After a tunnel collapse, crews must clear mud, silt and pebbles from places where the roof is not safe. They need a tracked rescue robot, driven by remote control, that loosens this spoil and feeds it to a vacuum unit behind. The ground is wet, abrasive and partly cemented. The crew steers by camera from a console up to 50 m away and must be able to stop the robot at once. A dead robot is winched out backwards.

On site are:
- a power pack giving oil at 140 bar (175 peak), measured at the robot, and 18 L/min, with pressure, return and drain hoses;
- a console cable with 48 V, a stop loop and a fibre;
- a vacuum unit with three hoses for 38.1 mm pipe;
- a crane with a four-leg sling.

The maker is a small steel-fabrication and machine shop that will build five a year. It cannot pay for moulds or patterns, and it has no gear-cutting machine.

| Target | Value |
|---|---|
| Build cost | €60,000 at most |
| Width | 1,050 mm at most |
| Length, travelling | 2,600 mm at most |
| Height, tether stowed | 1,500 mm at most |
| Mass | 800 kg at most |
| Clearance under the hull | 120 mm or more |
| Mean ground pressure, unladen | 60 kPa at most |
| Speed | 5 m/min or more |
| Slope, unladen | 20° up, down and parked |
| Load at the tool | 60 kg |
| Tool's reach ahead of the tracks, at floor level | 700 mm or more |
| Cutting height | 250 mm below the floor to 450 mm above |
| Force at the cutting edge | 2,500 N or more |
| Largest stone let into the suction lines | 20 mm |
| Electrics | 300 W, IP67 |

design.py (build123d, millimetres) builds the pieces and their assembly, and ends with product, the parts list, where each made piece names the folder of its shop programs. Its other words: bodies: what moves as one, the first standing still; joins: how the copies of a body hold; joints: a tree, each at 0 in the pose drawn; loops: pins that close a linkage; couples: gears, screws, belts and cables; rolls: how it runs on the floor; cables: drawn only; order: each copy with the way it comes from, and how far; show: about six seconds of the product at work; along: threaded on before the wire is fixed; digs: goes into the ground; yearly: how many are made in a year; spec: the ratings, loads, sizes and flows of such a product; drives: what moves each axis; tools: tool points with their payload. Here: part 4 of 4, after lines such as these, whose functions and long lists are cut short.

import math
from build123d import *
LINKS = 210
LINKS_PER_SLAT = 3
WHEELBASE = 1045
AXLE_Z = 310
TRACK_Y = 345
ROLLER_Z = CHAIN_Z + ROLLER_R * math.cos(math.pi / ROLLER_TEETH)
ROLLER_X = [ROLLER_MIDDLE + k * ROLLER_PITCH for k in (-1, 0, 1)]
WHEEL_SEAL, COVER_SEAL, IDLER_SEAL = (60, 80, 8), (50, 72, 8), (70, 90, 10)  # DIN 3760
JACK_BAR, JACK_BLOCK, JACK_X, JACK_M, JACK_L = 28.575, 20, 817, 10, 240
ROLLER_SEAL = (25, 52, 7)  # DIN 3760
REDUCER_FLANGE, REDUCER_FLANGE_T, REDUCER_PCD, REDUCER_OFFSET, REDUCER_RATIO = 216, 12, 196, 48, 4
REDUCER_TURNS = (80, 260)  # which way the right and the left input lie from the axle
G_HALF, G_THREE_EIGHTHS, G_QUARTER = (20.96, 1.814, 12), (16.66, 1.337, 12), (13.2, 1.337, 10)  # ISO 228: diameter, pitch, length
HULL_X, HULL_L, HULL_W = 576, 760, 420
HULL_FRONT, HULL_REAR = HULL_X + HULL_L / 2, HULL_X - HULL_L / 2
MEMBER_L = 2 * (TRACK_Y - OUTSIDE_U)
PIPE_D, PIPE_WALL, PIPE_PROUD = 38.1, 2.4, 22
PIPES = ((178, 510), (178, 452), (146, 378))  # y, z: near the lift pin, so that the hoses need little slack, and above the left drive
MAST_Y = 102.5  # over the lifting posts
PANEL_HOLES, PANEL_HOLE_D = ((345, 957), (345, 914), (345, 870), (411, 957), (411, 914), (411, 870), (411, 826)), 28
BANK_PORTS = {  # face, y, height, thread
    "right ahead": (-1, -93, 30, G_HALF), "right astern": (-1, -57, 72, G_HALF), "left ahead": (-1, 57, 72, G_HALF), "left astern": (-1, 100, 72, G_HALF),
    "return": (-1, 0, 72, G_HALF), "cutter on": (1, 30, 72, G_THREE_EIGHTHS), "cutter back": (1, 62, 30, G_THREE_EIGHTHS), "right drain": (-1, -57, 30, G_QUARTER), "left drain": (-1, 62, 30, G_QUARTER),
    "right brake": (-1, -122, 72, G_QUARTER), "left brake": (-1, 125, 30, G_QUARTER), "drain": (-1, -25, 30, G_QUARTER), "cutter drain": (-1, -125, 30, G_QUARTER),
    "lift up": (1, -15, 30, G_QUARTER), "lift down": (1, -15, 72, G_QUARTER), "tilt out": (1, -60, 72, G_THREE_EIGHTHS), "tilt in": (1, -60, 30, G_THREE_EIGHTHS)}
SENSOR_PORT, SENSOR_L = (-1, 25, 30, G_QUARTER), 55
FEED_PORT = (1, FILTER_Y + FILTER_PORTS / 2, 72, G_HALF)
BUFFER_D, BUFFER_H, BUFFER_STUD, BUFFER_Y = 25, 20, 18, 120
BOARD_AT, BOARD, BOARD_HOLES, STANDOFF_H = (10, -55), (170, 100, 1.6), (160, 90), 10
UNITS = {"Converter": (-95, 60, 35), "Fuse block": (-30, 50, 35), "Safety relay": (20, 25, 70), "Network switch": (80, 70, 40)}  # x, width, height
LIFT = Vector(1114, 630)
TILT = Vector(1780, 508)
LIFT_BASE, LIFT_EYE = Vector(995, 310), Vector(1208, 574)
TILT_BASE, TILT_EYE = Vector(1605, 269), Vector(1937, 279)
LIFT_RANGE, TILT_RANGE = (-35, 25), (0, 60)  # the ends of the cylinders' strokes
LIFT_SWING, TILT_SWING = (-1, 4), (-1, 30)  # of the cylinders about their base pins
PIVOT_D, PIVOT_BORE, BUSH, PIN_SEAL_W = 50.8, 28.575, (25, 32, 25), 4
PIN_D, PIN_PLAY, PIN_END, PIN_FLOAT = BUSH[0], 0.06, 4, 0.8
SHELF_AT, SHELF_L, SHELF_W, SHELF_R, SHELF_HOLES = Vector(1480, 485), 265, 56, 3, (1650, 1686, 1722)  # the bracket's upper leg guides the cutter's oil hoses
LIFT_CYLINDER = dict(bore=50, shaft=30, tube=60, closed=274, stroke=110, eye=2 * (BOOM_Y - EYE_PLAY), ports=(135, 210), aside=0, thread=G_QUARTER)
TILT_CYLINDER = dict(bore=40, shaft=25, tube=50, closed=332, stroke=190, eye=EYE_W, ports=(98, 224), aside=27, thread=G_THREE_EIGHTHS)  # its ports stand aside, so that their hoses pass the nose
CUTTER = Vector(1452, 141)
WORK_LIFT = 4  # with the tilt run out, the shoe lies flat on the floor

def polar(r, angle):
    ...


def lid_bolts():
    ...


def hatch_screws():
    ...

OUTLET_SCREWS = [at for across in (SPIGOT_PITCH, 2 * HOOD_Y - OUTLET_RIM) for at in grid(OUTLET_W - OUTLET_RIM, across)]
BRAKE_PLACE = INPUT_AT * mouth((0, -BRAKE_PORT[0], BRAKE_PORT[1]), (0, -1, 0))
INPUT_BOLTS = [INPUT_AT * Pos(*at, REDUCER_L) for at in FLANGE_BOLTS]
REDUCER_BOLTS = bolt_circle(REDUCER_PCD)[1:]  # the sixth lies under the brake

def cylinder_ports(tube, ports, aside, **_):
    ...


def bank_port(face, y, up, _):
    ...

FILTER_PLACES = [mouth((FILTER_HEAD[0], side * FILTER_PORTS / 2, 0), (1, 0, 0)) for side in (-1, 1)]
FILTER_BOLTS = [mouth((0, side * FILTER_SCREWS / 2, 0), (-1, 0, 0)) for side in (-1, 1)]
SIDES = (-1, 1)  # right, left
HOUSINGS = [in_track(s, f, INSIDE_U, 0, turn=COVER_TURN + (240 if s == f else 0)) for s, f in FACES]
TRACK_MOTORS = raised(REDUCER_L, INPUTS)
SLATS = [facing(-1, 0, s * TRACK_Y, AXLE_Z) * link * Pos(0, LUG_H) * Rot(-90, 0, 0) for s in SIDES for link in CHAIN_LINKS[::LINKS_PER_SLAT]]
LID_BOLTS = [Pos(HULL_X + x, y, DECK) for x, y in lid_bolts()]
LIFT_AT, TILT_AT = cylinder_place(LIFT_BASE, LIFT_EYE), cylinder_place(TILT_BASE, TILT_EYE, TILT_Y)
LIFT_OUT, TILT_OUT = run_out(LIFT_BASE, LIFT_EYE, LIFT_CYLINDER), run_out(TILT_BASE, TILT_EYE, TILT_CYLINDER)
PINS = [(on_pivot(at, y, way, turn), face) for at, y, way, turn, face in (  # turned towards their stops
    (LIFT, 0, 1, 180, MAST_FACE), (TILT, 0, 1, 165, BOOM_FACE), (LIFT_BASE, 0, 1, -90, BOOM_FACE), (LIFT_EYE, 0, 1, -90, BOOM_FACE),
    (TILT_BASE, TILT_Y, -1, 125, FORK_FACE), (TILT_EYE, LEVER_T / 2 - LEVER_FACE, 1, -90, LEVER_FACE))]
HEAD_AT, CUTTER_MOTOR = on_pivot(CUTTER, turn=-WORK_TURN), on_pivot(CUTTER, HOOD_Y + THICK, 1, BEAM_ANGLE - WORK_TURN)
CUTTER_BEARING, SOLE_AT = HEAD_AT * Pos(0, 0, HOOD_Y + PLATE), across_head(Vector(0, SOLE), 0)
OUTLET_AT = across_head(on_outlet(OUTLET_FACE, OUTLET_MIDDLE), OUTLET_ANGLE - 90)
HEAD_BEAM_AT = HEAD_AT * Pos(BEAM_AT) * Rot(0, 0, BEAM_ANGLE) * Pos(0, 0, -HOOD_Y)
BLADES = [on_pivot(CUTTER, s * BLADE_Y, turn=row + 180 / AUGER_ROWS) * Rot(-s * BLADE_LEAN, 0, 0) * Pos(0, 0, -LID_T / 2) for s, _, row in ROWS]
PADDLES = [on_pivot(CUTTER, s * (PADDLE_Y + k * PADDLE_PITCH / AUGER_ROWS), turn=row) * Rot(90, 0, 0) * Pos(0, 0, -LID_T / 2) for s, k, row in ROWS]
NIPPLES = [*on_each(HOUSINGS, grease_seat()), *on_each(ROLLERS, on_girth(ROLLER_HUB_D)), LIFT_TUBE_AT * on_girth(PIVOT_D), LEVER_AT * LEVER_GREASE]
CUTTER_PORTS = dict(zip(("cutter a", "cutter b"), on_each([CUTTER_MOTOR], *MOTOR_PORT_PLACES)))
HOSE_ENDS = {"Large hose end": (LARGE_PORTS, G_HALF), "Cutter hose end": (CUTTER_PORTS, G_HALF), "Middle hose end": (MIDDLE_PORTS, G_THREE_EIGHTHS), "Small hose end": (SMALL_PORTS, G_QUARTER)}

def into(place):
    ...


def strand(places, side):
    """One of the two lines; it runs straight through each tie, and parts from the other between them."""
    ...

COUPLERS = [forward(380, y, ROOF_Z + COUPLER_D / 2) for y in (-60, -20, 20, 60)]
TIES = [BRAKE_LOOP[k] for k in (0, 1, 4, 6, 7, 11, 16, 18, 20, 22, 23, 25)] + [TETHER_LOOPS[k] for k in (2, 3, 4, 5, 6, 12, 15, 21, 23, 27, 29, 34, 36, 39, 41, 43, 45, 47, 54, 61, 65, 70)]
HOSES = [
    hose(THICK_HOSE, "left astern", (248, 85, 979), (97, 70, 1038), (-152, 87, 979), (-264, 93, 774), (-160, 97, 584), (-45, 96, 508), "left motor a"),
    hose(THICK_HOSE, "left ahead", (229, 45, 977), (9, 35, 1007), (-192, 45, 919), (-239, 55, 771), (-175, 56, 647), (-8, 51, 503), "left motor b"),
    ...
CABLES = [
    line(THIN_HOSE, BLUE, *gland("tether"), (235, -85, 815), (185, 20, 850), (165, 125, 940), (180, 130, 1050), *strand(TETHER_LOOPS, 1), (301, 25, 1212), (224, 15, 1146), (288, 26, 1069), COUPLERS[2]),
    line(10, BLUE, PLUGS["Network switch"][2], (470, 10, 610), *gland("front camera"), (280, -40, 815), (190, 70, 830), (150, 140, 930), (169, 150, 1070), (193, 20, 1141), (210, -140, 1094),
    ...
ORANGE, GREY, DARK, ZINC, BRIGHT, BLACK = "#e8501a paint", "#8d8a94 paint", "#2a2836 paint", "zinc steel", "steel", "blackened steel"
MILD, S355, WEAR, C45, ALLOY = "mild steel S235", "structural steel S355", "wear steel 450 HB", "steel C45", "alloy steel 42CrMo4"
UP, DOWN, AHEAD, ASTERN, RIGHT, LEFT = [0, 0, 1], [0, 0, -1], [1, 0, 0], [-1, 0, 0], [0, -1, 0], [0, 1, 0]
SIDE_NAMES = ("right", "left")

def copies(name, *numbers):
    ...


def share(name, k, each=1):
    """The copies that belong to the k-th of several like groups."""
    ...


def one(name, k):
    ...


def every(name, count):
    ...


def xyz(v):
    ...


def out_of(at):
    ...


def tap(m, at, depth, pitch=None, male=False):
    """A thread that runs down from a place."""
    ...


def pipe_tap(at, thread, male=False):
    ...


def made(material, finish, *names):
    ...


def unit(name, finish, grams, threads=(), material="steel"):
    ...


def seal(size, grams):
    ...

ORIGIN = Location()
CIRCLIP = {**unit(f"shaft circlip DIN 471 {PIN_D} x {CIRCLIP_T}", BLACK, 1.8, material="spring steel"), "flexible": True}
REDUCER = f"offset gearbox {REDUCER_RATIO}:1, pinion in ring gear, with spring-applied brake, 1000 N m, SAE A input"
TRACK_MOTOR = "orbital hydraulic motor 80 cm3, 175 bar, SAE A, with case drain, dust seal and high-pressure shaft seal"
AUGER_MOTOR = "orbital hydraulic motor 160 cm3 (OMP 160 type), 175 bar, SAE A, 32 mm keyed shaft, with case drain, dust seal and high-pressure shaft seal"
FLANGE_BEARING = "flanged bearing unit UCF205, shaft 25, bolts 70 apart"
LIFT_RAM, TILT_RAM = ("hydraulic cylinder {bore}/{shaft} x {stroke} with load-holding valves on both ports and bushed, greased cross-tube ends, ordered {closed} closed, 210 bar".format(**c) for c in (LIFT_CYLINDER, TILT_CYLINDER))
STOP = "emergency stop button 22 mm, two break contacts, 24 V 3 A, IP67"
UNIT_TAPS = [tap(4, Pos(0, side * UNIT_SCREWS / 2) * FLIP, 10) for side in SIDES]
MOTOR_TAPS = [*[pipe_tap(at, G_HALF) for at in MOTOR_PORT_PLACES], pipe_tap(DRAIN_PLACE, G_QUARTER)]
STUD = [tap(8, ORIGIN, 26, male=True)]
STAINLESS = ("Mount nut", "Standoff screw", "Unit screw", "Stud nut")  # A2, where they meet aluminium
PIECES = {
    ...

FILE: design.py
    **made(WEAR, GREY, "Wheel sprocket", "Roller sprocket"),
    **made(S355, GREY, "Lifting post", "Roller hub"),
    **made(MILD, GREY, "Lid", "House post", "Valve tray"),
    **made(MILD, DARK, "House panel"),
    **made(S355, ZINC, "Inner plate", "Outer plate", "Roller bracket", "Jack block", "Spacer", "Bearing housing", "Hub cover", "Axle washer", "Roller cap", "Axle collar"),
    **made(MILD, ZINC, "Pressure pipe"),
    **made(WEAR, BRIGHT, "Slat"),
    **made(C45, ZINC, "Guide pin", "Roller pin"),
    **made(ALLOY, BRIGHT, "Drive shaft", "Idler axle", "Lift pin", "Nose pin", "Fork pin", "Lever pin"),
    "Cylinder pin": made(ALLOY, BRIGHT, "Nose pin")["Nose pin"],
    **made("HDPE", "dark grey plastic", "Guide shoe"),
    **made("rubber NBR", "black rubber", "Lid gasket", "Hatch gasket", "Suction gasket"),
    **made("aluminium 5052-H32", "aluminium", "Electronics box"),
    **made("FR4", "green", "Valve board"),
    **{name: {"bought": size, "finish": "stainless steel" if name in STAINLESS else ZINC} for name, size in {
        "Mount screw": "ISO4762 M12x30", "Bracket screw": "ISO4762 M8x20", "Spacer screw": "ISO4762 M8x20", "Shoe screw": "ISO10642 M6x45", "Lock bolt": "ISO4017 M5x16",
        "Wheel set screw": "ISO4026 M10x25", "Cover screw": "ISO4762 M6x30", "Reducer screw": "ISO4762 M10x35", "Track motor screw": "ISO4762 M12x30", "Axle bolt": "ISO4017 M16x40",
        "Jack screw": "ISO4017 M10x240", "Jack nut": "ISO4035 M10", "Cap screw": "ISO10642 M10x25",
        "Mount nut": "ISO7040 M6", "Standoff screw": "ISO4762 M3x6", "Unit screw": "ISO4762 M4x10", "Lid bolt": "ISO4017 M8x45", "Lid nut": "ISO7040 M8", "Stud nut": "ISO7040 M8",
        "Bank screw": "ISO4762 M8x25", "Bank nut": "ISO7040 M8", "Filter screw": "ISO4762 M8x16", "Hatch screw": "ISO4762 M6x16", "House screw": "ISO7380 M6x12", "Clamp screw": "ISO4762 M6x70", "Clamp nut": "ISO7040 M6",
        "Suction screw": "ISO4762 M6x16", "Cutter motor screw": "ISO4762 M12x25", "Flange bearing screw": "ISO4762 M10x25"}.items()},
    "Small bearing inner": {"bought": "BEARING 6205"},
    "Small bearing outer": {"bought": "BEARING 6205"},
    "Chain": unit(f"roller chain ISO 606 10B-1, {LINKS} pitches, weld-on K1 attachments on every third link", BLACK, 3600),
    "Axle bearing inner": unit("ball bearing 6210-2RS", BRIGHT, 150),
    "Axle bearing outer": unit("ball bearing 6210-2RS", BRIGHT, 310),
    "Wheel seal": seal(WHEEL_SEAL, 39),  # here and at the rollers, the lip faces the mud, so that grease purges past it
    "Cover seal": seal(COVER_SEAL, 35),
    "Idler seal": seal(IDLER_SEAL, 52),
    "Roller seal": seal(ROLLER_SEAL, 24),
    "Pin seal": unit(f"shaft seal with a springless lip, for grease, {PIN_D} x {BUSH[1]} x {PIN_SEAL_W}", "black rubber", 2, material="rubber NBR"),
    "Grease nipple": unit("grease nipple DIN 71412 A M8 x 1", ZINC, 5, [tap(8, ORIGIN, 5.5, 1, True)]),
    "Wheel key": unit("parallel key DIN 6885 A 18 x 11 x 70", BRIGHT, 103),
    "Stub key": unit("parallel key DIN 6885 A 14 x 9 x 50", BRIGHT, 47),
    "Spring pin": unit("slotted spring pin ISO 13337 6 x 18", BLACK, 1.6, material="spring steel"),
    "Roller circlip": CIRCLIP,
    "Pivot circlip": CIRCLIP,
    "Eye circlip": CIRCLIP,
    "Stub circlip": CIRCLIP,
    "Bush": unit("solid bronze bush ISO 4379 25 x 32 x 25, with grease grooves", "bronze", 68, material="phosphor bronze"),
    "Reducer case": unit(REDUCER, DARK, 10000, [pipe_tap(BRAKE_PLACE, G_QUARTER), *[tap(12, at, 22) for at in INPUT_BOLTS]]),
    "Reducer output": unit(REDUCER, BRIGHT, 3000),
    "Reducer input": unit(REDUCER, BRIGHT, 870),
    "Track motor": unit(TRACK_MOTOR, DARK, 4700, MOTOR_TAPS),
    "Track motor shaft": unit(TRACK_MOTOR, BRIGHT, 1100),
    "Cutter motor": unit(AUGER_MOTOR, DARK, 4900, MOTOR_TAPS),
    "Cutter motor shaft": unit(AUGER_MOTOR, BRIGHT, 1400),
    "Flange bearing housing": unit(FLANGE_BEARING, DARK, 640, material="cast iron"),
    "Flange bearing outer": unit(FLANGE_BEARING, BRIGHT, 105, material="bearing steel 100Cr6 with rubber seals"),
    "Flange bearing inner": unit(FLANGE_BEARING, BRIGHT, 86, material="bearing steel 100Cr6"),
    "Lift barrel": unit(LIFT_RAM, ORANGE, 3200, [pipe_tap(at, LIFT_CYLINDER["thread"]) for at in cylinder_ports(**LIFT_CYLINDER)]),
    "Lift rod": unit(LIFT_RAM, "chrome", 2000),
    "Tilt barrel": unit(TILT_RAM, ORANGE, 2400, [pipe_tap(at, TILT_CYLINDER["thread"]) for at in cylinder_ports(**TILT_CYLINDER)]),
    "Tilt rod": unit(TILT_RAM, "chrome", 1350),
    "Valve bank": unit("valve bank ISO 4401-03, coils 24 V 0.8 A: two proportional 4/3 valves with motor spools (A and B to T), each with a brake shuttle ahead of two counterbalance valves; "
                       "three closed-centre ones; shut-off and relief valves", DARK, 24800,
                       [pipe_tap(bank_port(*p), p[3]) for p in (*BANK_PORTS.values(), FEED_PORT, SENSOR_PORT)]),
    "Oil filter": unit("pressure filter 10 um, 60 L/min, 250 bar", DARK, 4000, [*[pipe_tap(at, G_HALF) for at in FILTER_PLACES], *[tap(8, at, 16) for at in FILTER_BOLTS]]),
    "Pressure sensor": unit("pressure sensor 250 bar G1/4, 5 V 10 mA", "stainless steel", 80, [pipe_tap(ORIGIN, G_QUARTER, True)]),
    "Large hose end": unit("hydraulic hose end DN12, G1/2", ZINC, 150, [pipe_tap(ORIGIN, G_HALF, True)]),
    "Cutter hose end": unit("hydraulic hose end DN10, G1/2", ZINC, 140, [pipe_tap(ORIGIN, G_HALF, True)]),
    "Middle hose end": unit("hydraulic hose end DN10, G3/8", ZINC, 110, [pipe_tap(ORIGIN, G_THREE_EIGHTHS, True)]),
    "Small hose end": unit("hydraulic hose end DN6, G1/4", ZINC, 60, [pipe_tap(ORIGIN, G_QUARTER, True)]),
    "Pipe coupling": unit("cutting-ring coupling for 5/8 inch pipe, G1/2", ZINC, 110, [pipe_tap(ORIGIN, G_HALF, True)]),
    "Hose cuff": unit("suction hose cuff 38 with band clamp", "black rubber", 45, material="rubber"),
    "Hose clamp": unit("half of a pipe clamp DIN 3015-1, group 6, for 48 mm", "black plastic", 42, material="PP"),
    "Grommet": unit("rubber grommet 28 x 25", "#c9c6d2 rubber", 2, material="rubber"),
    "Cable gland": unit("brass cable gland M20 x 1.5 with O-ring, cables 7 to 13, IP68", "nickel", 40, [tap(20, ORIGIN, 6, 1.5, True)], "brass"),
    "Rubber mount": unit("rubber buffer 25 x 20, two studs M6", "black rubber", 31, [tap(6, ORIGIN, BUFFER_STUD, male=True), tap(6, Pos(0, 0, BUFFER_H + BUFFER_STUD), BUFFER_STUD, male=True)]),
    "Standoff": unit("hexagon standoff M3 x 10, tapped through", "brass", 1.6, [tap(3, Pos(0, 0, STANDOFF_H), STANDOFF_H)], "brass"),
    "Converter": unit("DC-DC converter 48 V to 24 V 300 W", "aluminium", 450, UNIT_TAPS, "aluminium"),
    "Fuse block": unit("electronic fuse block 24 V, self-resetting, three channels limited to 8 A, 2 A and 1 A", "black plastic", 110, UNIT_TAPS, "PA6"),
    "Safety relay": unit("safety relay 24 V 2 W, two channels, contacts 10 A", "yellow plastic", 190, UNIT_TAPS, "PA6"),
    "Network switch": unit("Ethernet switch with PoE, fibre port and RS-485 gateway, 24 V 15 W", "dark grey paint", 320, UNIT_TAPS, "aluminium"),
    "Stop button": unit(STOP, "red plastic", 40, [tap(22, ORIGIN, 20, 1.5, True)], "PA6"),
    "Stop contacts": unit(STOP, "black plastic", 35, [tap(22, Pos(0, 0, 16), 16, 1.5)], "PA6"),
    "Camera": unit("ball camera, PoE 4 W, IP67", "white plastic", 330, STUD, "aluminium"),
    "Lamp": unit("work lamp 24 V 18 W, IP67", "black paint", 260, STUD, "aluminium"),
    "Coupler": unit("quick coupler of the tether, with dust cap", ZINC, 220),
    "Cable tie": {**unit("cable tie 4.8 x 200, nylon, 220 N", "white plastic", 1.5, material="PA6"), "flexible": True},
}

bodies, joins, joints, couples, drives, order = {"chassis": []}, [], [], [], [], []


def join(kind, firsts, seconds):
    """Joins each of the first copies to the one second copy, or to its own of as many."""
    joins.extend([a, b, kind] for a, b in zip(firsts, [seconds] * len(firsts) if isinstance(seconds, str) else seconds))


def hinge(name, on, moves, at, axis=LEFT, y=0, **more):
    joints.append({"name": name, "type": "hinge", "on": on, "moves": moves, "at": [at.X, y, at.Y], "axis": axis, **more})


def put(names, way=None, travel=0):
    return {"put": [names] if isinstance(names, str) else names, **({"from": way, "travel": travel} if way else {})}


def group(name, *steps):
    return {"group": name, "steps": list(steps)}


def by_way(names, ways, step):
    """One step for all the copies that come from one side."""
    sides = {}
    for name, way in zip(names, ways):
        sides.setdefault(tuple(way), []).append(name)
    return [step(together, list(way)) for way, together in sides.items()]


def bearing(name, k):
    return [one(f"{name} bearing {ring}", k) for ring in ("inner", "outer")]


def hose_ends(*names):
    """The steps that screw these hose ends into their ports."""
    return [put(one(size, list(ports).index(name)), out_of(ports[name]), 16) for name in names for size, (ports, _) in HOSE_ENDS.items() if name in ports]


def nipple(k):
    return put(one("Grease nipple", k), out_of(NIPPLES[k]), 10)


def plate_steps(plate, k, outside, inside):
    """A side plate with its jack screw and its roller brackets."""
    join("weld", [one("Jack block", k)], plate)
    join("press", share("Spring pin", k, 6), [name for name in share("Roller bracket", k, 3) for _ in SIDES])
    return [put(plate), put(one("Jack block", k), inside, 30), group(f"jack {k + 1}", put(one("Jack screw", k)), put(one("Jack nut", k), AHEAD, JACK_L)), put(f"@jack {k + 1}", ASTERN, JACK_L),
            put(share("Roller bracket", k, 3), inside, 20), put(share("Spring pin", k, 6), outside, 20), put(share("Bracket screw", k, 6), outside, 25)]


def housing_steps(k, inside):
    join("press", [one("Wheel seal", k)], one("Bearing housing", k))
    return group(f"housing {k + 1}", put(one("Bearing housing", k)), put(one("Wheel seal", k), inside, 12), nipple(k))


def axle_end_steps(k, outside):
    return [put(share("Roller cap", k, 3), outside, 12), put(share("Cap screw", k, 3), outside, 30), put(one("Axle washer", k), outside, 12), put(one("Axle bolt", k), outside, 45)]


def wheel_steps(hub, sprockets, inward, outward, discs=()):
    """Both sides go on the jig's bars before either is welded."""
    join("weld", discs or sprockets, hub)
    join("weld", sprockets, discs)
    return [put(hub), *[put(name, way, 15) for pair in (sprockets, discs) for name, way in zip(pair, (inward, outward))]]


# Hull
HULL_WALLS = ["Hull side-1", "Hatch side-1"]
join("weld", ["Hatch frame-1", "Hose guard-1"], "Hatch side-1")
join("weld", share("Spoil spigot", 0, 3) + share("Spoil spigot", 2, 3), every("Spoil pipe", 3) * 2)
join("weld", [*HULL_WALLS, *every("Spoil pipe", 3), "Hull flange-1", *every("Lifting post", 4), *every("Mast cheek", 2), "Lug pad-1", *every("Drawbar", 2)], "Hull shell-1")
join("weld", every("Lifting post", 4), "Hull flange-1")
join("weld", every("Cylinder lug", 2), "Lug pad-1")
join("weld", every("Mast cheek", 2) + every("Drawbar", 2), share("Lifting post", 1, 2) + share("Lifting post", 0, 2))
for n, cheek in enumerate(every("Mast cheek", 2)):
    join("weld", [one("Pin boss", n), one("Pivot pillar", n), one("Pivot cap", n), "Mast top-1", "Lug pad-1"], cheek)
    join("weld", [one("Pivot pillar", n), one("Pivot cap", n)], one("Pin boss", n))
    join("weld", [one("Pivot cap", n), one("Lifting post", 2 + n)], "Mast top-1")
join("weld", every("Drawbar", 2), "Skid-1")
join("weld", every("Pin stop", len(PINS)), ["Pin boss-2", "Nose lug-2", "Cylinder lug-2", "Heel plate-2", "Outer horn-1", "Tilt lever-1"])
for wall in HULL_WALLS:
    join("weld", [*every("Lower cross member", 4), *every("Upper cross member", 2), "Hull flange-1"], wall)

order += [put("Hull shell-1"), put("Hull side-1", RIGHT, 20), put("Hatch side-1", LEFT, 20), put("Hatch frame-1", LEFT, 20), put(every("Lower cross member", 4) + every("Upper cross member", 2), RIGHT, MEMBER_L),
          put(every("Spoil pipe", 3), AHEAD, HULL_L + 2 * PIPE_PROUD), put(share("Spoil spigot", 0, 3), AHEAD, 15), put(share("Spoil spigot", 2, 3), ASTERN, 15),
          put("Hull flange-1", UP, 20), put(share("Lifting post", 0, 2), ASTERN, 20), put(share("Lifting post", 1, 2), AHEAD, 20),
          *[group(f"cheek {n + 1}", put(one("Mast cheek", n)), *[put(one(piece, n), way, 20) for piece in ("Pin boss", "Pivot pillar", "Pivot cap")]) for n, way in enumerate((RIGHT, LEFT))],
          put(["@cheek 1", "@cheek 2"], AHEAD, 130), put("Pin stop-1", LEFT, 15),
          group("lugs", put("Lug pad-1"), put(every("Cylinder lug", 2), AHEAD, 20), put("Pin stop-3", LEFT, 15)), put("@lugs", AHEAD, 210), put("Mast top-1", AHEAD, 130),
          put(every("Drawbar", 2), ASTERN, 130), put("Skid-1", DOWN, 30), put("Hose guard-1", LEFT, 15)]

# Track units
for n, (side, name) in enumerate(zip(SIDES, SIDE_NAMES)):
    outward, inward, middle = [0, side, 0], [0, -side, 0], side * TRACK_Y
    inner, outer = 2 * n, 2 * n + 1
    strands, slats = share("Chain", n, 2), share("Slat", n, LINKS // LINKS_PER_SLAT)
    drivers, idlers = share("Wheel sprocket", inner, 2), share("Wheel sprocket", outer, 2)
    shaft, idler_hub = one("Drive shaft", n), one("Idler hub", n)

    def follow(joint, sprockets):
        couples.extend({"follows": joint, "drive": f"{name} drive", "between": [a, b], "belt": strand} for a, b, strand in zip(sprockets, drivers, strands))

    bodies[f"{name} drive wheel"] = [shaft, *drivers, *share("Wheel disc", inner, 2), *share("Wheel set screw", n, 2), *share("Axle bearing inner", inner, 2), *[one(piece, n) for piece in ("Drive hub", "Wheel key", "Stub key", "Reducer output")]]
    bodies[f"{name} rotor"] = [one("Track motor shaft", n), one("Reducer input", n)]
    bodies[f"{name} idler"] = [idler_hub, *idlers, *share("Wheel disc", outer, 2), *share("Axle bearing outer", outer, 2), *share("Idler seal", n, 2)]
    hinge(f"{name} drive", "chassis", f"{name} drive wheel", Vector(0, AXLE_Z), y=middle)
    hinge(f"{name} rotor", "chassis", f"{name} rotor", Vector(0, AXLE_Z) + polar(REDUCER_OFFSET, REDUCER_TURNS[n]), y=TRACK_MOTORS[n].position.Y)
    hinge(f"{name} idler", "chassis", f"{name} idler", Vector(WHEELBASE, AXLE_Z), y=middle)
    couples.append({"follows": f"{name} rotor", "drive": f"{name} drive", "ratio": REDUCER_RATIO, "between": [one("Reducer input", n), one("Reducer output", n)], "unit": True})
    follow(f"{name} idler", idlers)
    # Motor and reducer give the rated torque at 140 bar, and the peak at 175.
    drives.append({"joint": f"{name} drive", "by": [one("Track motor", n), one("Track motor shaft", n)], "rated": 590, "peak": 740, "speed": 32, "brake": True})
    join("press", share("Axle bearing inner", inner, 2), shaft)
    join("press", share("Axle bearing outer", outer, 2) + share("Idler seal", n, 2), idler_hub)
    join("press", [one("Cover seal", n)], one("Hub cover", n))
    for strand in strands:
        join("weld", slats, strand)
        join("rests", [strand] * 3, share("Guide shoe", n, 3))

    order += [group(f"{name} inner frame", *plate_steps(one("Inner plate", n), inner, inward, outward), put(share("Spacer", n, 2), outward, 30), put(share("Spacer screw", inner, 2), inward, 25),
                    housing_steps(inner, outward), put(f"@housing {inner + 1}", outward, 30), put(shaft, outward, 110), put(bearing("Axle", 2 * inner), inward, 80), put(one("Stub key", n), UP, 12),
                    put([one(f"Reducer {part}", n) for part in ("case", "output", "input")], inward, 60), put(share("Reducer screw", n, len(REDUCER_BOLTS)), inward, 40)),
              put(f"@{name} inner frame", outward, 260), put(share("Mount screw", n, 6), outward, 35), put(one("Wheel key", n), UP, 15),
              group(f"{name} drive wheel", *wheel_steps(one("Drive hub", n), drivers, inward, outward, share("Wheel disc", inner, 2))), put(f"@{name} drive wheel", outward, 175), put(share("Wheel set screw", n, 2), UP, 30),
              housing_steps(outer, inward), put(f"@housing {outer + 1}", outward, 45), put(bearing("Axle", 2 * inner + 1), outward, 32)]
    for k, x in enumerate(ROLLER_X, 3 * n):
        roller, hub, pin, sprockets = f"{name} roller {k % 3 + 1}", one("Roller hub", k), one("Roller pin", k), share("Roller sprocket", k, 2)
        bodies[roller] = [hub, *sprockets, *share("Small bearing outer", k, 2), *share("Roller seal", k, 2), one("Grease nipple", len(HOUSINGS) + k)]
        hinge(roller, "chassis", roller, Vector(x, ROLLER_Z), y=middle)
        follow(roller, sprockets)
        join("press", share("Small bearing outer", k, 2) + share("Roller seal", k, 2), hub)
        join("snap", share("Roller circlip", k, 2), pin)
        order += [group(roller, *wheel_steps(hub, sprockets, inward, outward), put(bearing("Small", 2 * k), inward, 30), put(bearing("Small", 2 * k + 1), outward, 30), put(pin, outward, 165),
                        put(one("Roller circlip", 2 * k), inward, 25), put(one("Roller circlip", 2 * k + 1), outward, 25), put(one("Roller seal", 2 * k), inward, 25), put(one("Roller seal", 2 * k + 1), outward, 25),
                        nipple(len(HOUSINGS) + k)), put(f"@{roller}", outward, 15)]
    order += [group(f"{name} idler", *wheel_steps(idler_hub, idlers, inward, outward, share("Wheel disc", outer, 2)), put(bearing("Axle", 2 * outer), inward, 35), put(one("Idler axle", n), outward, 155), put(bearing("Axle", 2 * outer + 1), outward, 60),
                    put(one("Idler seal", inner), inward, 35), put(one("Idler seal", outer), outward, 35), put(one("Axle collar", inner), inward, 36), put(one("Axle collar", outer), outward, 36)),
              put(f"@{name} idler", AHEAD, 120)]
    order += [*axle_end_steps(inner, inward), {"put": strands, "in_place": "wound"}, *by_way(slats, map(out_of, SLATS[n * len(slats):]), lambda names, way: put(names, way, 30))]
    for k in range(3 * n, 3 * n + 3):
        order += [group(f"guide {k + 1}", put(one("Guide pin", k)), put(one("Guide shoe", k), UP, 10), put(share("Shoe screw", k, 2), UP, 50)), put(f"@guide {k + 1}", outward, 200)]
    order += [group(f"{name} outer frame", *plate_steps(one("Outer plate", n), outer, outward, inward)), put(f"@{name} outer frame", outward, 45), put(share("Spacer screw", outer, 2), outward, 25),
              group(f"{name} cover", put(one("Hub cover", n)), put(one("Cover seal", n), inward, 14)), put(f"@{name} cover", outward, 15), put(share("Cover screw", n, 6), outward, 35),
              *axle_end_steps(outer, outward), put(share("Lock bolt", n, 6), UP, 20)]

for n, (side, away) in enumerate(zip(SIDES, ([0, 0, 300], [-300, 0, 0]))):  # the motors go on last, as they are changed in the field
    order += [{"put": [one("Track motor", n), one("Track motor shaft", n)], "path": [[0, -side * 58, 0], away]}, put(share("Track motor screw", n, 2), [0, -side, 0], 35)]
order += hose_ends(*[f"{name} {place}" for name in SIDE_NAMES for place in ("case", "motor b", "motor a", "reducer")])


# Electrics, lid and valve house
def nut_way(x, y):
    """From under its bolt, a lid nut leaves outwards; inside the mast it leaves upwards, behind the top plate."""
    if x > HULL_L / 2 and abs(y) < MAST_Y:
        return (45, 0, 0), (0, 0, 260)
    return [(math.copysign(250, x), 0, 0) if abs(x) > HULL_L / 2 else (0, math.copysign(250, y), 0)]


join("crimp", every("Pipe coupling", 2), "Pressure pipe-1")  # each nut swages its cutting ring on the pipe
join("weld", [*every("House post", 4), "Valve tray-1"], "Lid-1")
for n in range(2):
    join("snap", share("Grommet", n, len(PANEL_HOLES)), one("House panel", n))
order += [put(every("Rubber mount", 4), UP, 25),
          group("electronics", put("Electronics box-1"), put(every("Standoff", 4) + [f"{name}-1" for name in UNITS], UP, 100), put(every("Standoff screw", 4) + every("Unit screw", 8), DOWN, 12),
                put("Valve board-1", UP, 90), put(share("Standoff screw", 1, 4), UP, 10)),
          put("@electronics", UP, 280), put(every("Mount nut", 4), UP, 20), put("Lid gasket-1", UP, 220),
          group("lid", put("Lid-1"), put([*every("House post", 4), "Valve tray-1"], UP, 20), put([*every("Cable gland", 6), "Stop button-1", *every("Camera", 2), "Lamp-1"], UP, 30),
                put(["Stop contacts-1", *every("Stud nut", 3)], DOWN, 25), put("Oil filter-1", AHEAD, 20), put(every("Filter screw", 2), ASTERN, 20), put("Valve bank-1", UP, 200), put(every("Bank screw", 4), UP, 28), put(every("Bank nut", 4), DOWN, 15),
                put("Pressure sensor-1", ASTERN, 15), put(every("Pipe coupling", 2), AHEAD, 180), put("Pressure pipe-1", AHEAD, 180), *hose_ends(*BANK_PORTS, "filter in")),
          put("@lid", UP, 260), put(every("Lid bolt", len(LID_BOLTS)), UP, 50),
          *by_way(every("Lid nut", len(LID_BOLTS)), [nut_way(*at) for at in lid_bolts()], lambda names, way: {"put": names, "path": [[0, 0, -35], *map(list, way)]})]
for n, way in enumerate((RIGHT, LEFT)):
    order += [group(f"panel {n + 1}", put(one("House panel", n)), put(share("Grommet", n, len(PANEL_HOLES)), way, 10)), put(f"@panel {n + 1}", way, 20)]
order += [put("Hatch gasket-1", LEFT, 15), put("Hatch cover-1", LEFT, 15), put(every("Hatch screw", len(hatch_screws())), LEFT, 20),
          put("House roof-1", UP, 50), put(share("House screw", 0, 4), RIGHT, 15), put(share("House screw", 1, 4), LEFT, 15)]


# Boom and cutter head
def pinned(pin, clip, length, ways=(LEFT, RIGHT)):
    join("snap", [clip], pin)
    return [put(pin, ways[0], length), put(clip, ways[1], 10)]


def cylinder(name, on, moves, base, eye, at, out, size, swing, ports):
    """The joints of a cylinder, its bodies, and the pin that closes its loop."""
    bodies[f"{name} barrel"] = [f"{name.title()} barrel-1", *[step["put"][0] for step in hose_ends(*ports)]]
    bodies[f"{name} rod"] = [f"{name.title()} rod-1"]
    hinge(f"{name} barrel", on, f"{name} barrel", base, RIGHT, at.position.Y, range=list(swing))
    joints.append({"name": f"{name} stroke", "type": "slide", "on": f"{name} barrel", "moves": f"{name} rod", "at": xyz(at.position), "axis": out_of(at), "range": [-out, size["stroke"] - out]})
    order.append(group(f"{name} cylinder", put([f"{name.title()} barrel-1", f"{name.title()} rod-1"]), *hose_ends(*ports)))
    return {"between": [f"{name} rod", moves], "at": [eye.X, at.position.Y, eye.Y], "axis": RIGHT}


PIVOT_NIPPLES, AUGER_BLADES = (len(NIPPLES) - 2, len(NIPPLES) - 1), every("Auger blade", len(BLADES)) + every("Auger paddle", len(PADDLES))
BOOM_GROMMETS = [one("Grommet", 2 * len(PANEL_HOLES) + k) for k in range(len(SHELF_HOLES))]
SUCTION_BOX, SUCTION_SCREWS = ["Hood-1", "Hood shoe-1", "Suction roof-1", "Suction frame-1"], every("Suction screw", len(OUTLET_SCREWS))
HEAD_CHEEKS, FLANGE_UNIT = ["Bearing cheek-1", "Motor cheek-1"], [f"Flange bearing {part}-1" for part in ("housing", "outer", "inner")]
BOOM_SIDES = [*every("Heel plate", 2), *every("Nose lug", 2), *every("Boom pad", 2)]
bodies["boom"] = ["Boom box-1", *BOOM_SIDES, *every("Boom rail", 2), "Boom strut-1", "Strut foot-1", "Inner horn-1", "Outer horn-1", "Cross tube-1", "Hose hanger-1",
                  "Lift tube-1", *every("Bush", 2), *every("Pin seal", 2), one("Grease nipple", PIVOT_NIPPLES[0]),
                  "Nose pin-1", "Pivot circlip-2", "Cylinder pin-2", "Fork pin-1", *copies("Eye circlip", 2, 3), *copies("Pin stop", 2, 4, 5),
                  "Hose bracket-1", *BOOM_GROMMETS, *every("Hose clamp", 6), *every("Clamp screw", 6), *every("Clamp nut", 6)]
bodies["head"] = ["Tilt lever-1", "Pin boss-3", "Lug block-1", "Rod lug-1", "Lever pin-1", "Eye circlip-4", "Pin stop-6",
                  "Nose tube-1", *share("Bush", 1, 2), *share("Pin seal", 1, 2), one("Grease nipple", PIVOT_NIPPLES[1]),
                  "Head beam-1", *SUCTION_BOX, *HEAD_CHEEKS, "Suction gasket-1", "Suction lid-1", *SUCTION_SCREWS, *share("Spoil spigot", 1, 3), *share("Hose cuff", 1, 3),
                  "Cutter motor-1", *every("Cutter motor screw", 2), *[step["put"][0] for step in hose_ends(*CUTTER_PORTS, "cutter case")], *FLANGE_UNIT[:2], *every("Flange bearing screw", 4)]
bodies["cutter"] = [*[f"Auger {piece}-1" for piece in ("tube", "hub", "disc", "stub")], *AUGER_BLADES, "Cutter motor shaft-1", FLANGE_UNIT[2], "Stub circlip-1"]
hinge("lift", "chassis", "boom", LIFT, RIGHT, range=list(LIFT_RANGE))
hinge("tilt", "boom", "head", TILT, RIGHT, range=list(TILT_RANGE))
hinge("cutter", "head", "cutter", CUTTER, RIGHT)
loops = [cylinder("lift", "chassis", "boom", LIFT_BASE, LIFT_EYE, LIFT_AT, LIFT_OUT, LIFT_CYLINDER, LIFT_SWING, ("lift base", "lift gland")),
         cylinder("tilt", "boom", "head", TILT_BASE, TILT_EYE, TILT_AT, TILT_OUT, TILT_CYLINDER, TILT_SWING, ("tilt base", "tilt gland"))]
# The cylinders are rated as they push against the load, at their shortest lever arms: 94 mm for the lift, 120 for the tilt.
# Their brakes are the load-holding valves on the barrels, which lock the oil in if a hose bursts.
drives += [{"joint": "lift", "by": ["Lift barrel-1", "Lift rod-1"], "rated": 2500, "peak": 3150, "speed": 8, "brake": True},
           {"joint": "tilt", "by": ["Tilt barrel-1", "Tilt rod-1"], "rated": 2000, "peak": 2500, "speed": 10, "brake": True},
           {"joint": "cutter", "by": ["Cutter motor-1", "Cutter motor shaft-1"], "rated": 300, "peak": 370, "speed": 300}]

join("weld", [*BOOM_SIDES, "Inner horn-1"], "Boom box-1")
join("weld", [*every("Nose lug", 2), "Boom strut-1"], "Strut foot-1")
for n, heel in enumerate(every("Heel plate", 2)):
    join("weld", ["Lift tube-1", one("Boom rail", n)], heel)
join("weld", every("Boom rail", 2), "Boom strut-1")
join("weld", ["Boom rail-1", "Hose hanger-1"], "Cross tube-1")
join("weld", ["Outer horn-1"], "Boom pad-1")
for name in ("Bush", "Pin seal"):
    join("press", every(name, 4), ["Lift tube-1"] * 2 + ["Nose tube-1"] * 2)
join("weld", ["Boom pad-2", "Nose lug-2"], "Hose bracket-1")
join("snap", BOOM_GROMMETS, "Hose bracket-1")
join("weld", ["Nose tube-1", "Pin boss-3", "Lug block-1", "Head beam-1", "Hood-1"], "Tilt lever-1")
join("weld", ["Rod lug-1"], "Lug block-1")
join("weld", ["Head beam-1", "Suction roof-1", "Hood shoe-1"], "Hood-1")
join("weld", ["Suction roof-1", "Hood shoe-1"], "Suction frame-1")
for cheek in HEAD_CHEEKS:
    join("weld", ["Head beam-1", *SUCTION_BOX], cheek)
join("weld", share("Spoil spigot", 1, 3), "Suction lid-1")
join("clamp", every("Hose cuff", 6), every("Spoil spigot", 6))
join("weld", ["Auger hub-1", "Auger disc-1", *AUGER_BLADES], "Auger tube-1")  # between centres, which set hub and stub in line
join("weld", ["Auger stub-1"], "Auger disc-1")
join("snap", ["Stub circlip-1"], "Auger stub-1")


def bushed(k):
    """The bushes, seals and nipple of the lift tube or the nose tube."""
    return [*[put(name, way, travel) for piece, travel in (("Bush", 32), ("Pin seal", 8)) for name, way in zip(share(piece, k, 2), (RIGHT, LEFT))], nipple(PIVOT_NIPPLES[k])]


OUTLET, MOUTH, OVER_BEAM = out_of(OUTLET_AT), xyz(Plane(HEAD_AT).x_dir), xyz(Plane(HEAD_BEAM_AT).x_dir)
order += [put(share("Hose cuff", 0, 3), AHEAD, 40),
          group("boom", put("Boom box-1"), put("Inner horn-1", DOWN, 15), put(BOOM_SIDES[::2], RIGHT, 15), put("Strut foot-1", LEFT, 15), put("Boom rail-1", LEFT, 15), put("Boom strut-1", LEFT, 15),
                put("Boom rail-2", LEFT, 15), put(BOOM_SIDES[1::2], LEFT, 15), put("Lift tube-1", RIGHT, 140), put(["Outer horn-1", "Cross tube-1"], RIGHT, 15), put(["Hose hanger-1", "Pin stop-5"], RIGHT, 15),
                put(copies("Pin stop", 2, 4), LEFT, 10), put("Hose bracket-1", LEFT, 20), put(BOOM_GROMMETS, UP, 10),
                put(share("Hose clamp", 0, 3), LEFT, 10), put(share("Hose clamp", 1, 3), LEFT, 10), put(every("Clamp screw", 6), LEFT, 75), put(every("Clamp nut", 6), RIGHT, 15), *bushed(0)),
          put("@boom", AHEAD, 220), *pinned("Lift pin-1", "Pivot circlip-1", 240),
          put("@lift cylinder", DOWN, 460), *pinned("Cylinder pin-1", "Eye circlip-1", 170), *pinned("Cylinder pin-2", "Eye circlip-2", 130),
          put("@tilt cylinder", AHEAD, 80), *pinned("Fork pin-1", "Eye circlip-3", 60, (RIGHT, LEFT)),
          group("drum end", put("Auger disc-1"), put("Auger stub-1", RIGHT, 25)),
          group("drum", put("Auger tube-1"), put("Auger hub-1", LEFT, 55), put("@drum end", RIGHT, 25), *[put(name, xyz(Plane(at).x_dir), 40) for name, at in zip(AUGER_BLADES, BLADES + PADDLES)]),
          group("suction lid", put("Suction lid-1"), put(share("Spoil spigot", 1, 3), OUTLET, 15)),
          group("head", put("Hood-1"), put("Head beam-1", OVER_BEAM, 15), put("Suction roof-1", OUTLET, 40), put("Suction frame-1", OUTLET, 20), put("Hood shoe-1", out_of(into(SOLE_AT)), 15),
                put("Bearing cheek-1", RIGHT, 10), put("Motor cheek-1", LEFT, 10), put("Tilt lever-1", OVER_BEAM, 60), put(["Nose tube-1", "Pin boss-3", "Lug block-1"], RIGHT, 60), put("Rod lug-1", RIGHT, 15),
                put("Pin stop-6", LEFT, 15), *bushed(1), put("@drum", MOUTH, 180), put(["Cutter motor-1", "Cutter motor shaft-1"], LEFT, 75), put(every("Cutter motor screw", 2), LEFT, 30),
                put(FLANGE_UNIT, RIGHT, 45), put(every("Flange bearing screw", 4), RIGHT, 30), put("Stub circlip-1", RIGHT, 10), *hose_ends(*CUTTER_PORTS, "cutter case"),
                put("Suction gasket-1", OUTLET, 60), put("@suction lid", OUTLET, 60), put(SUCTION_SCREWS, OUTLET, 20), put(share("Hose cuff", 1, 3), OUTLET, 35)),
          {"put": ["@head"], "path": [[0, 0, -130], [700, 0, 0]]}, *pinned("Nose pin-1", "Pivot circlip-2", 125), *pinned("Lever pin-1", "Eye circlip-4", 95)]
join("rests", every("Coupler", len(COUPLERS)), "House roof-1")
order += [put(every("Coupler", len(COUPLERS)), UP, 40), {"put": every("Cable tie", len(TIES)), "in_place": "tied"}]

product = {
    "name": "Tracked tunnel rescue robot",
    "yearly": 5,
    "pieces": PIECES,
    "bodies": bodies,
    "joins": joins,
    "joints": joints,
    "loops": loops,
    "couples": couples,
    "rolls": {"along": AHEAD, "wheels": [["right drive", "Wheel sprocket-2"], ["left drive", "Wheel sprocket-6"]]},
    "drives": drives,
    "tools": [{"on": "Hood-1", "at": [CUTTER.X, 0, CUTTER.Y], "payload_kg": 60}],
    # Oil: 140 bar at the bank (175 peak), from a pressure-compensated pump, by the tether's pressure hose and the filter; back by the return and drain hoses.
    # Every spool shuts P in the centre, so only what the drives take flows: 12 L/min when cutting, 18 at most, which loses 8 bar each way in 50 m of DN12 hose.
    # 48 V, 7 A: from the console's 8 A fuse by the blue tether, 2 x 2.5 mm2, to the converter. The tether also brings the stop loop and a fibre.
    # 24 V, 12.5 A: from the converter to the fuse block. It limits the valve board to 8 A, the network switch to 2 A and the safety relay to 1 A, so no fault pulls the rail down.
    # Coil rail, 24 V, 4.8 A at most: from the valve board through the safety relay's 10 A contact and back, then by the 12-core loom to the bank's eleven coils of 0.8 A.
    # 5 V, 0.5 A: made on the valve board, for its controller, its RS-485 link and the pressure sensor (3-core cable to input A0).
    # Track motors, lift and tilt cylinders, cutter motor: one proportional valve each, its two coils on low-side outputs Q1 to Q10; two hoses each. Each motor's case has a drain hose.
    # Brakes: spring-applied, open from 25 bar and shut under 15. The track valves have motor spools, which join A and B to the return when their coils are dead, and each brake's shuttle
    # taps A and B at the spool. Beyond it, a counterbalance valve in each line (210 bar, pilot 3:1) holds the motor: a slope's pressure never reaches the brake, and the brake opens first.
    # The cutter's reverse, which only clears a jam, is relieved at 40 bar: 86 N m, or 860 N upwards at the teeth, where about 1100 N would rear the robot.
    # The shut-off valve is on Q11, the lamp (0.75 A) on Q12, behind its own 1.1 A resettable fuse.
    # Cameras: PoE from the network switch. There are no encoders and no fan: the box and the hull shed the 25 W that the electrics lose.
    # Stop button: two break contacts in the loop from the console to the safety relay, which opens the coil rail: spools centre, the oil is shut off, the brakes drain and close.
    "cables": HOSES + CABLES,
    "digs": [*SUCTION_BOX, *HEAD_CHEEKS, "Auger tube-1", *AUGER_BLADES],
    "order": order,
    "show": [{"move": {"lift": 20, "tilt": 10}, "seconds": 0.8}, {"move": {"roll": 450, "tilt": TILT_RANGE[1]}, "seconds": 1.5}, {"move": {"lift": WORK_LIFT, "cutter": 360}, "seconds": 1},
             {"move": {"roll": 700, "cutter": 1080}, "seconds": 2.4, "steady": True}, {"move": {"lift": 25, "cutter": 1440}, "seconds": 1}],
    "spec": {"grams": 650000,
             "volts": 48, "watts": 300, "ip": 67,  # of the electrics; the drives run on oil
             "loads": [{"on": "Hood-1", "newtons": 4300, "way": ASTERN},  # all that the tracks can push
                       {"on": "Hood-1", "newtons": 1400, "way": LEFT},  # a skid turn with the head in the muck
                       {"joint": "cutter", "newton_metres": 370},  # the auger stalls
                       {"on": "Hood shoe-1", "newtons": 3700, "way": out_of(SOLE_AT)},  # the floor's answer to the teeth of the stalled auger
                       *[{"on": bar, "newtons": 2150, "way": ASTERN} for bar in every("Drawbar", 2)],  # towed out with the brakes closed
                       *[{"on": post, "newtons": 3200, "way": UP} for post in every("Lifting post", 4)]],  # twice the weight, from a crane
             "flows": [{"of": "water", "bar": 1, "in": [HULL_FRONT + PIPE_PROUD - 5, y, z], "out": [HULL_REAR - PIPE_PROUD + 5, y, z], "bore": 32} for y, z in PIPES]},
}
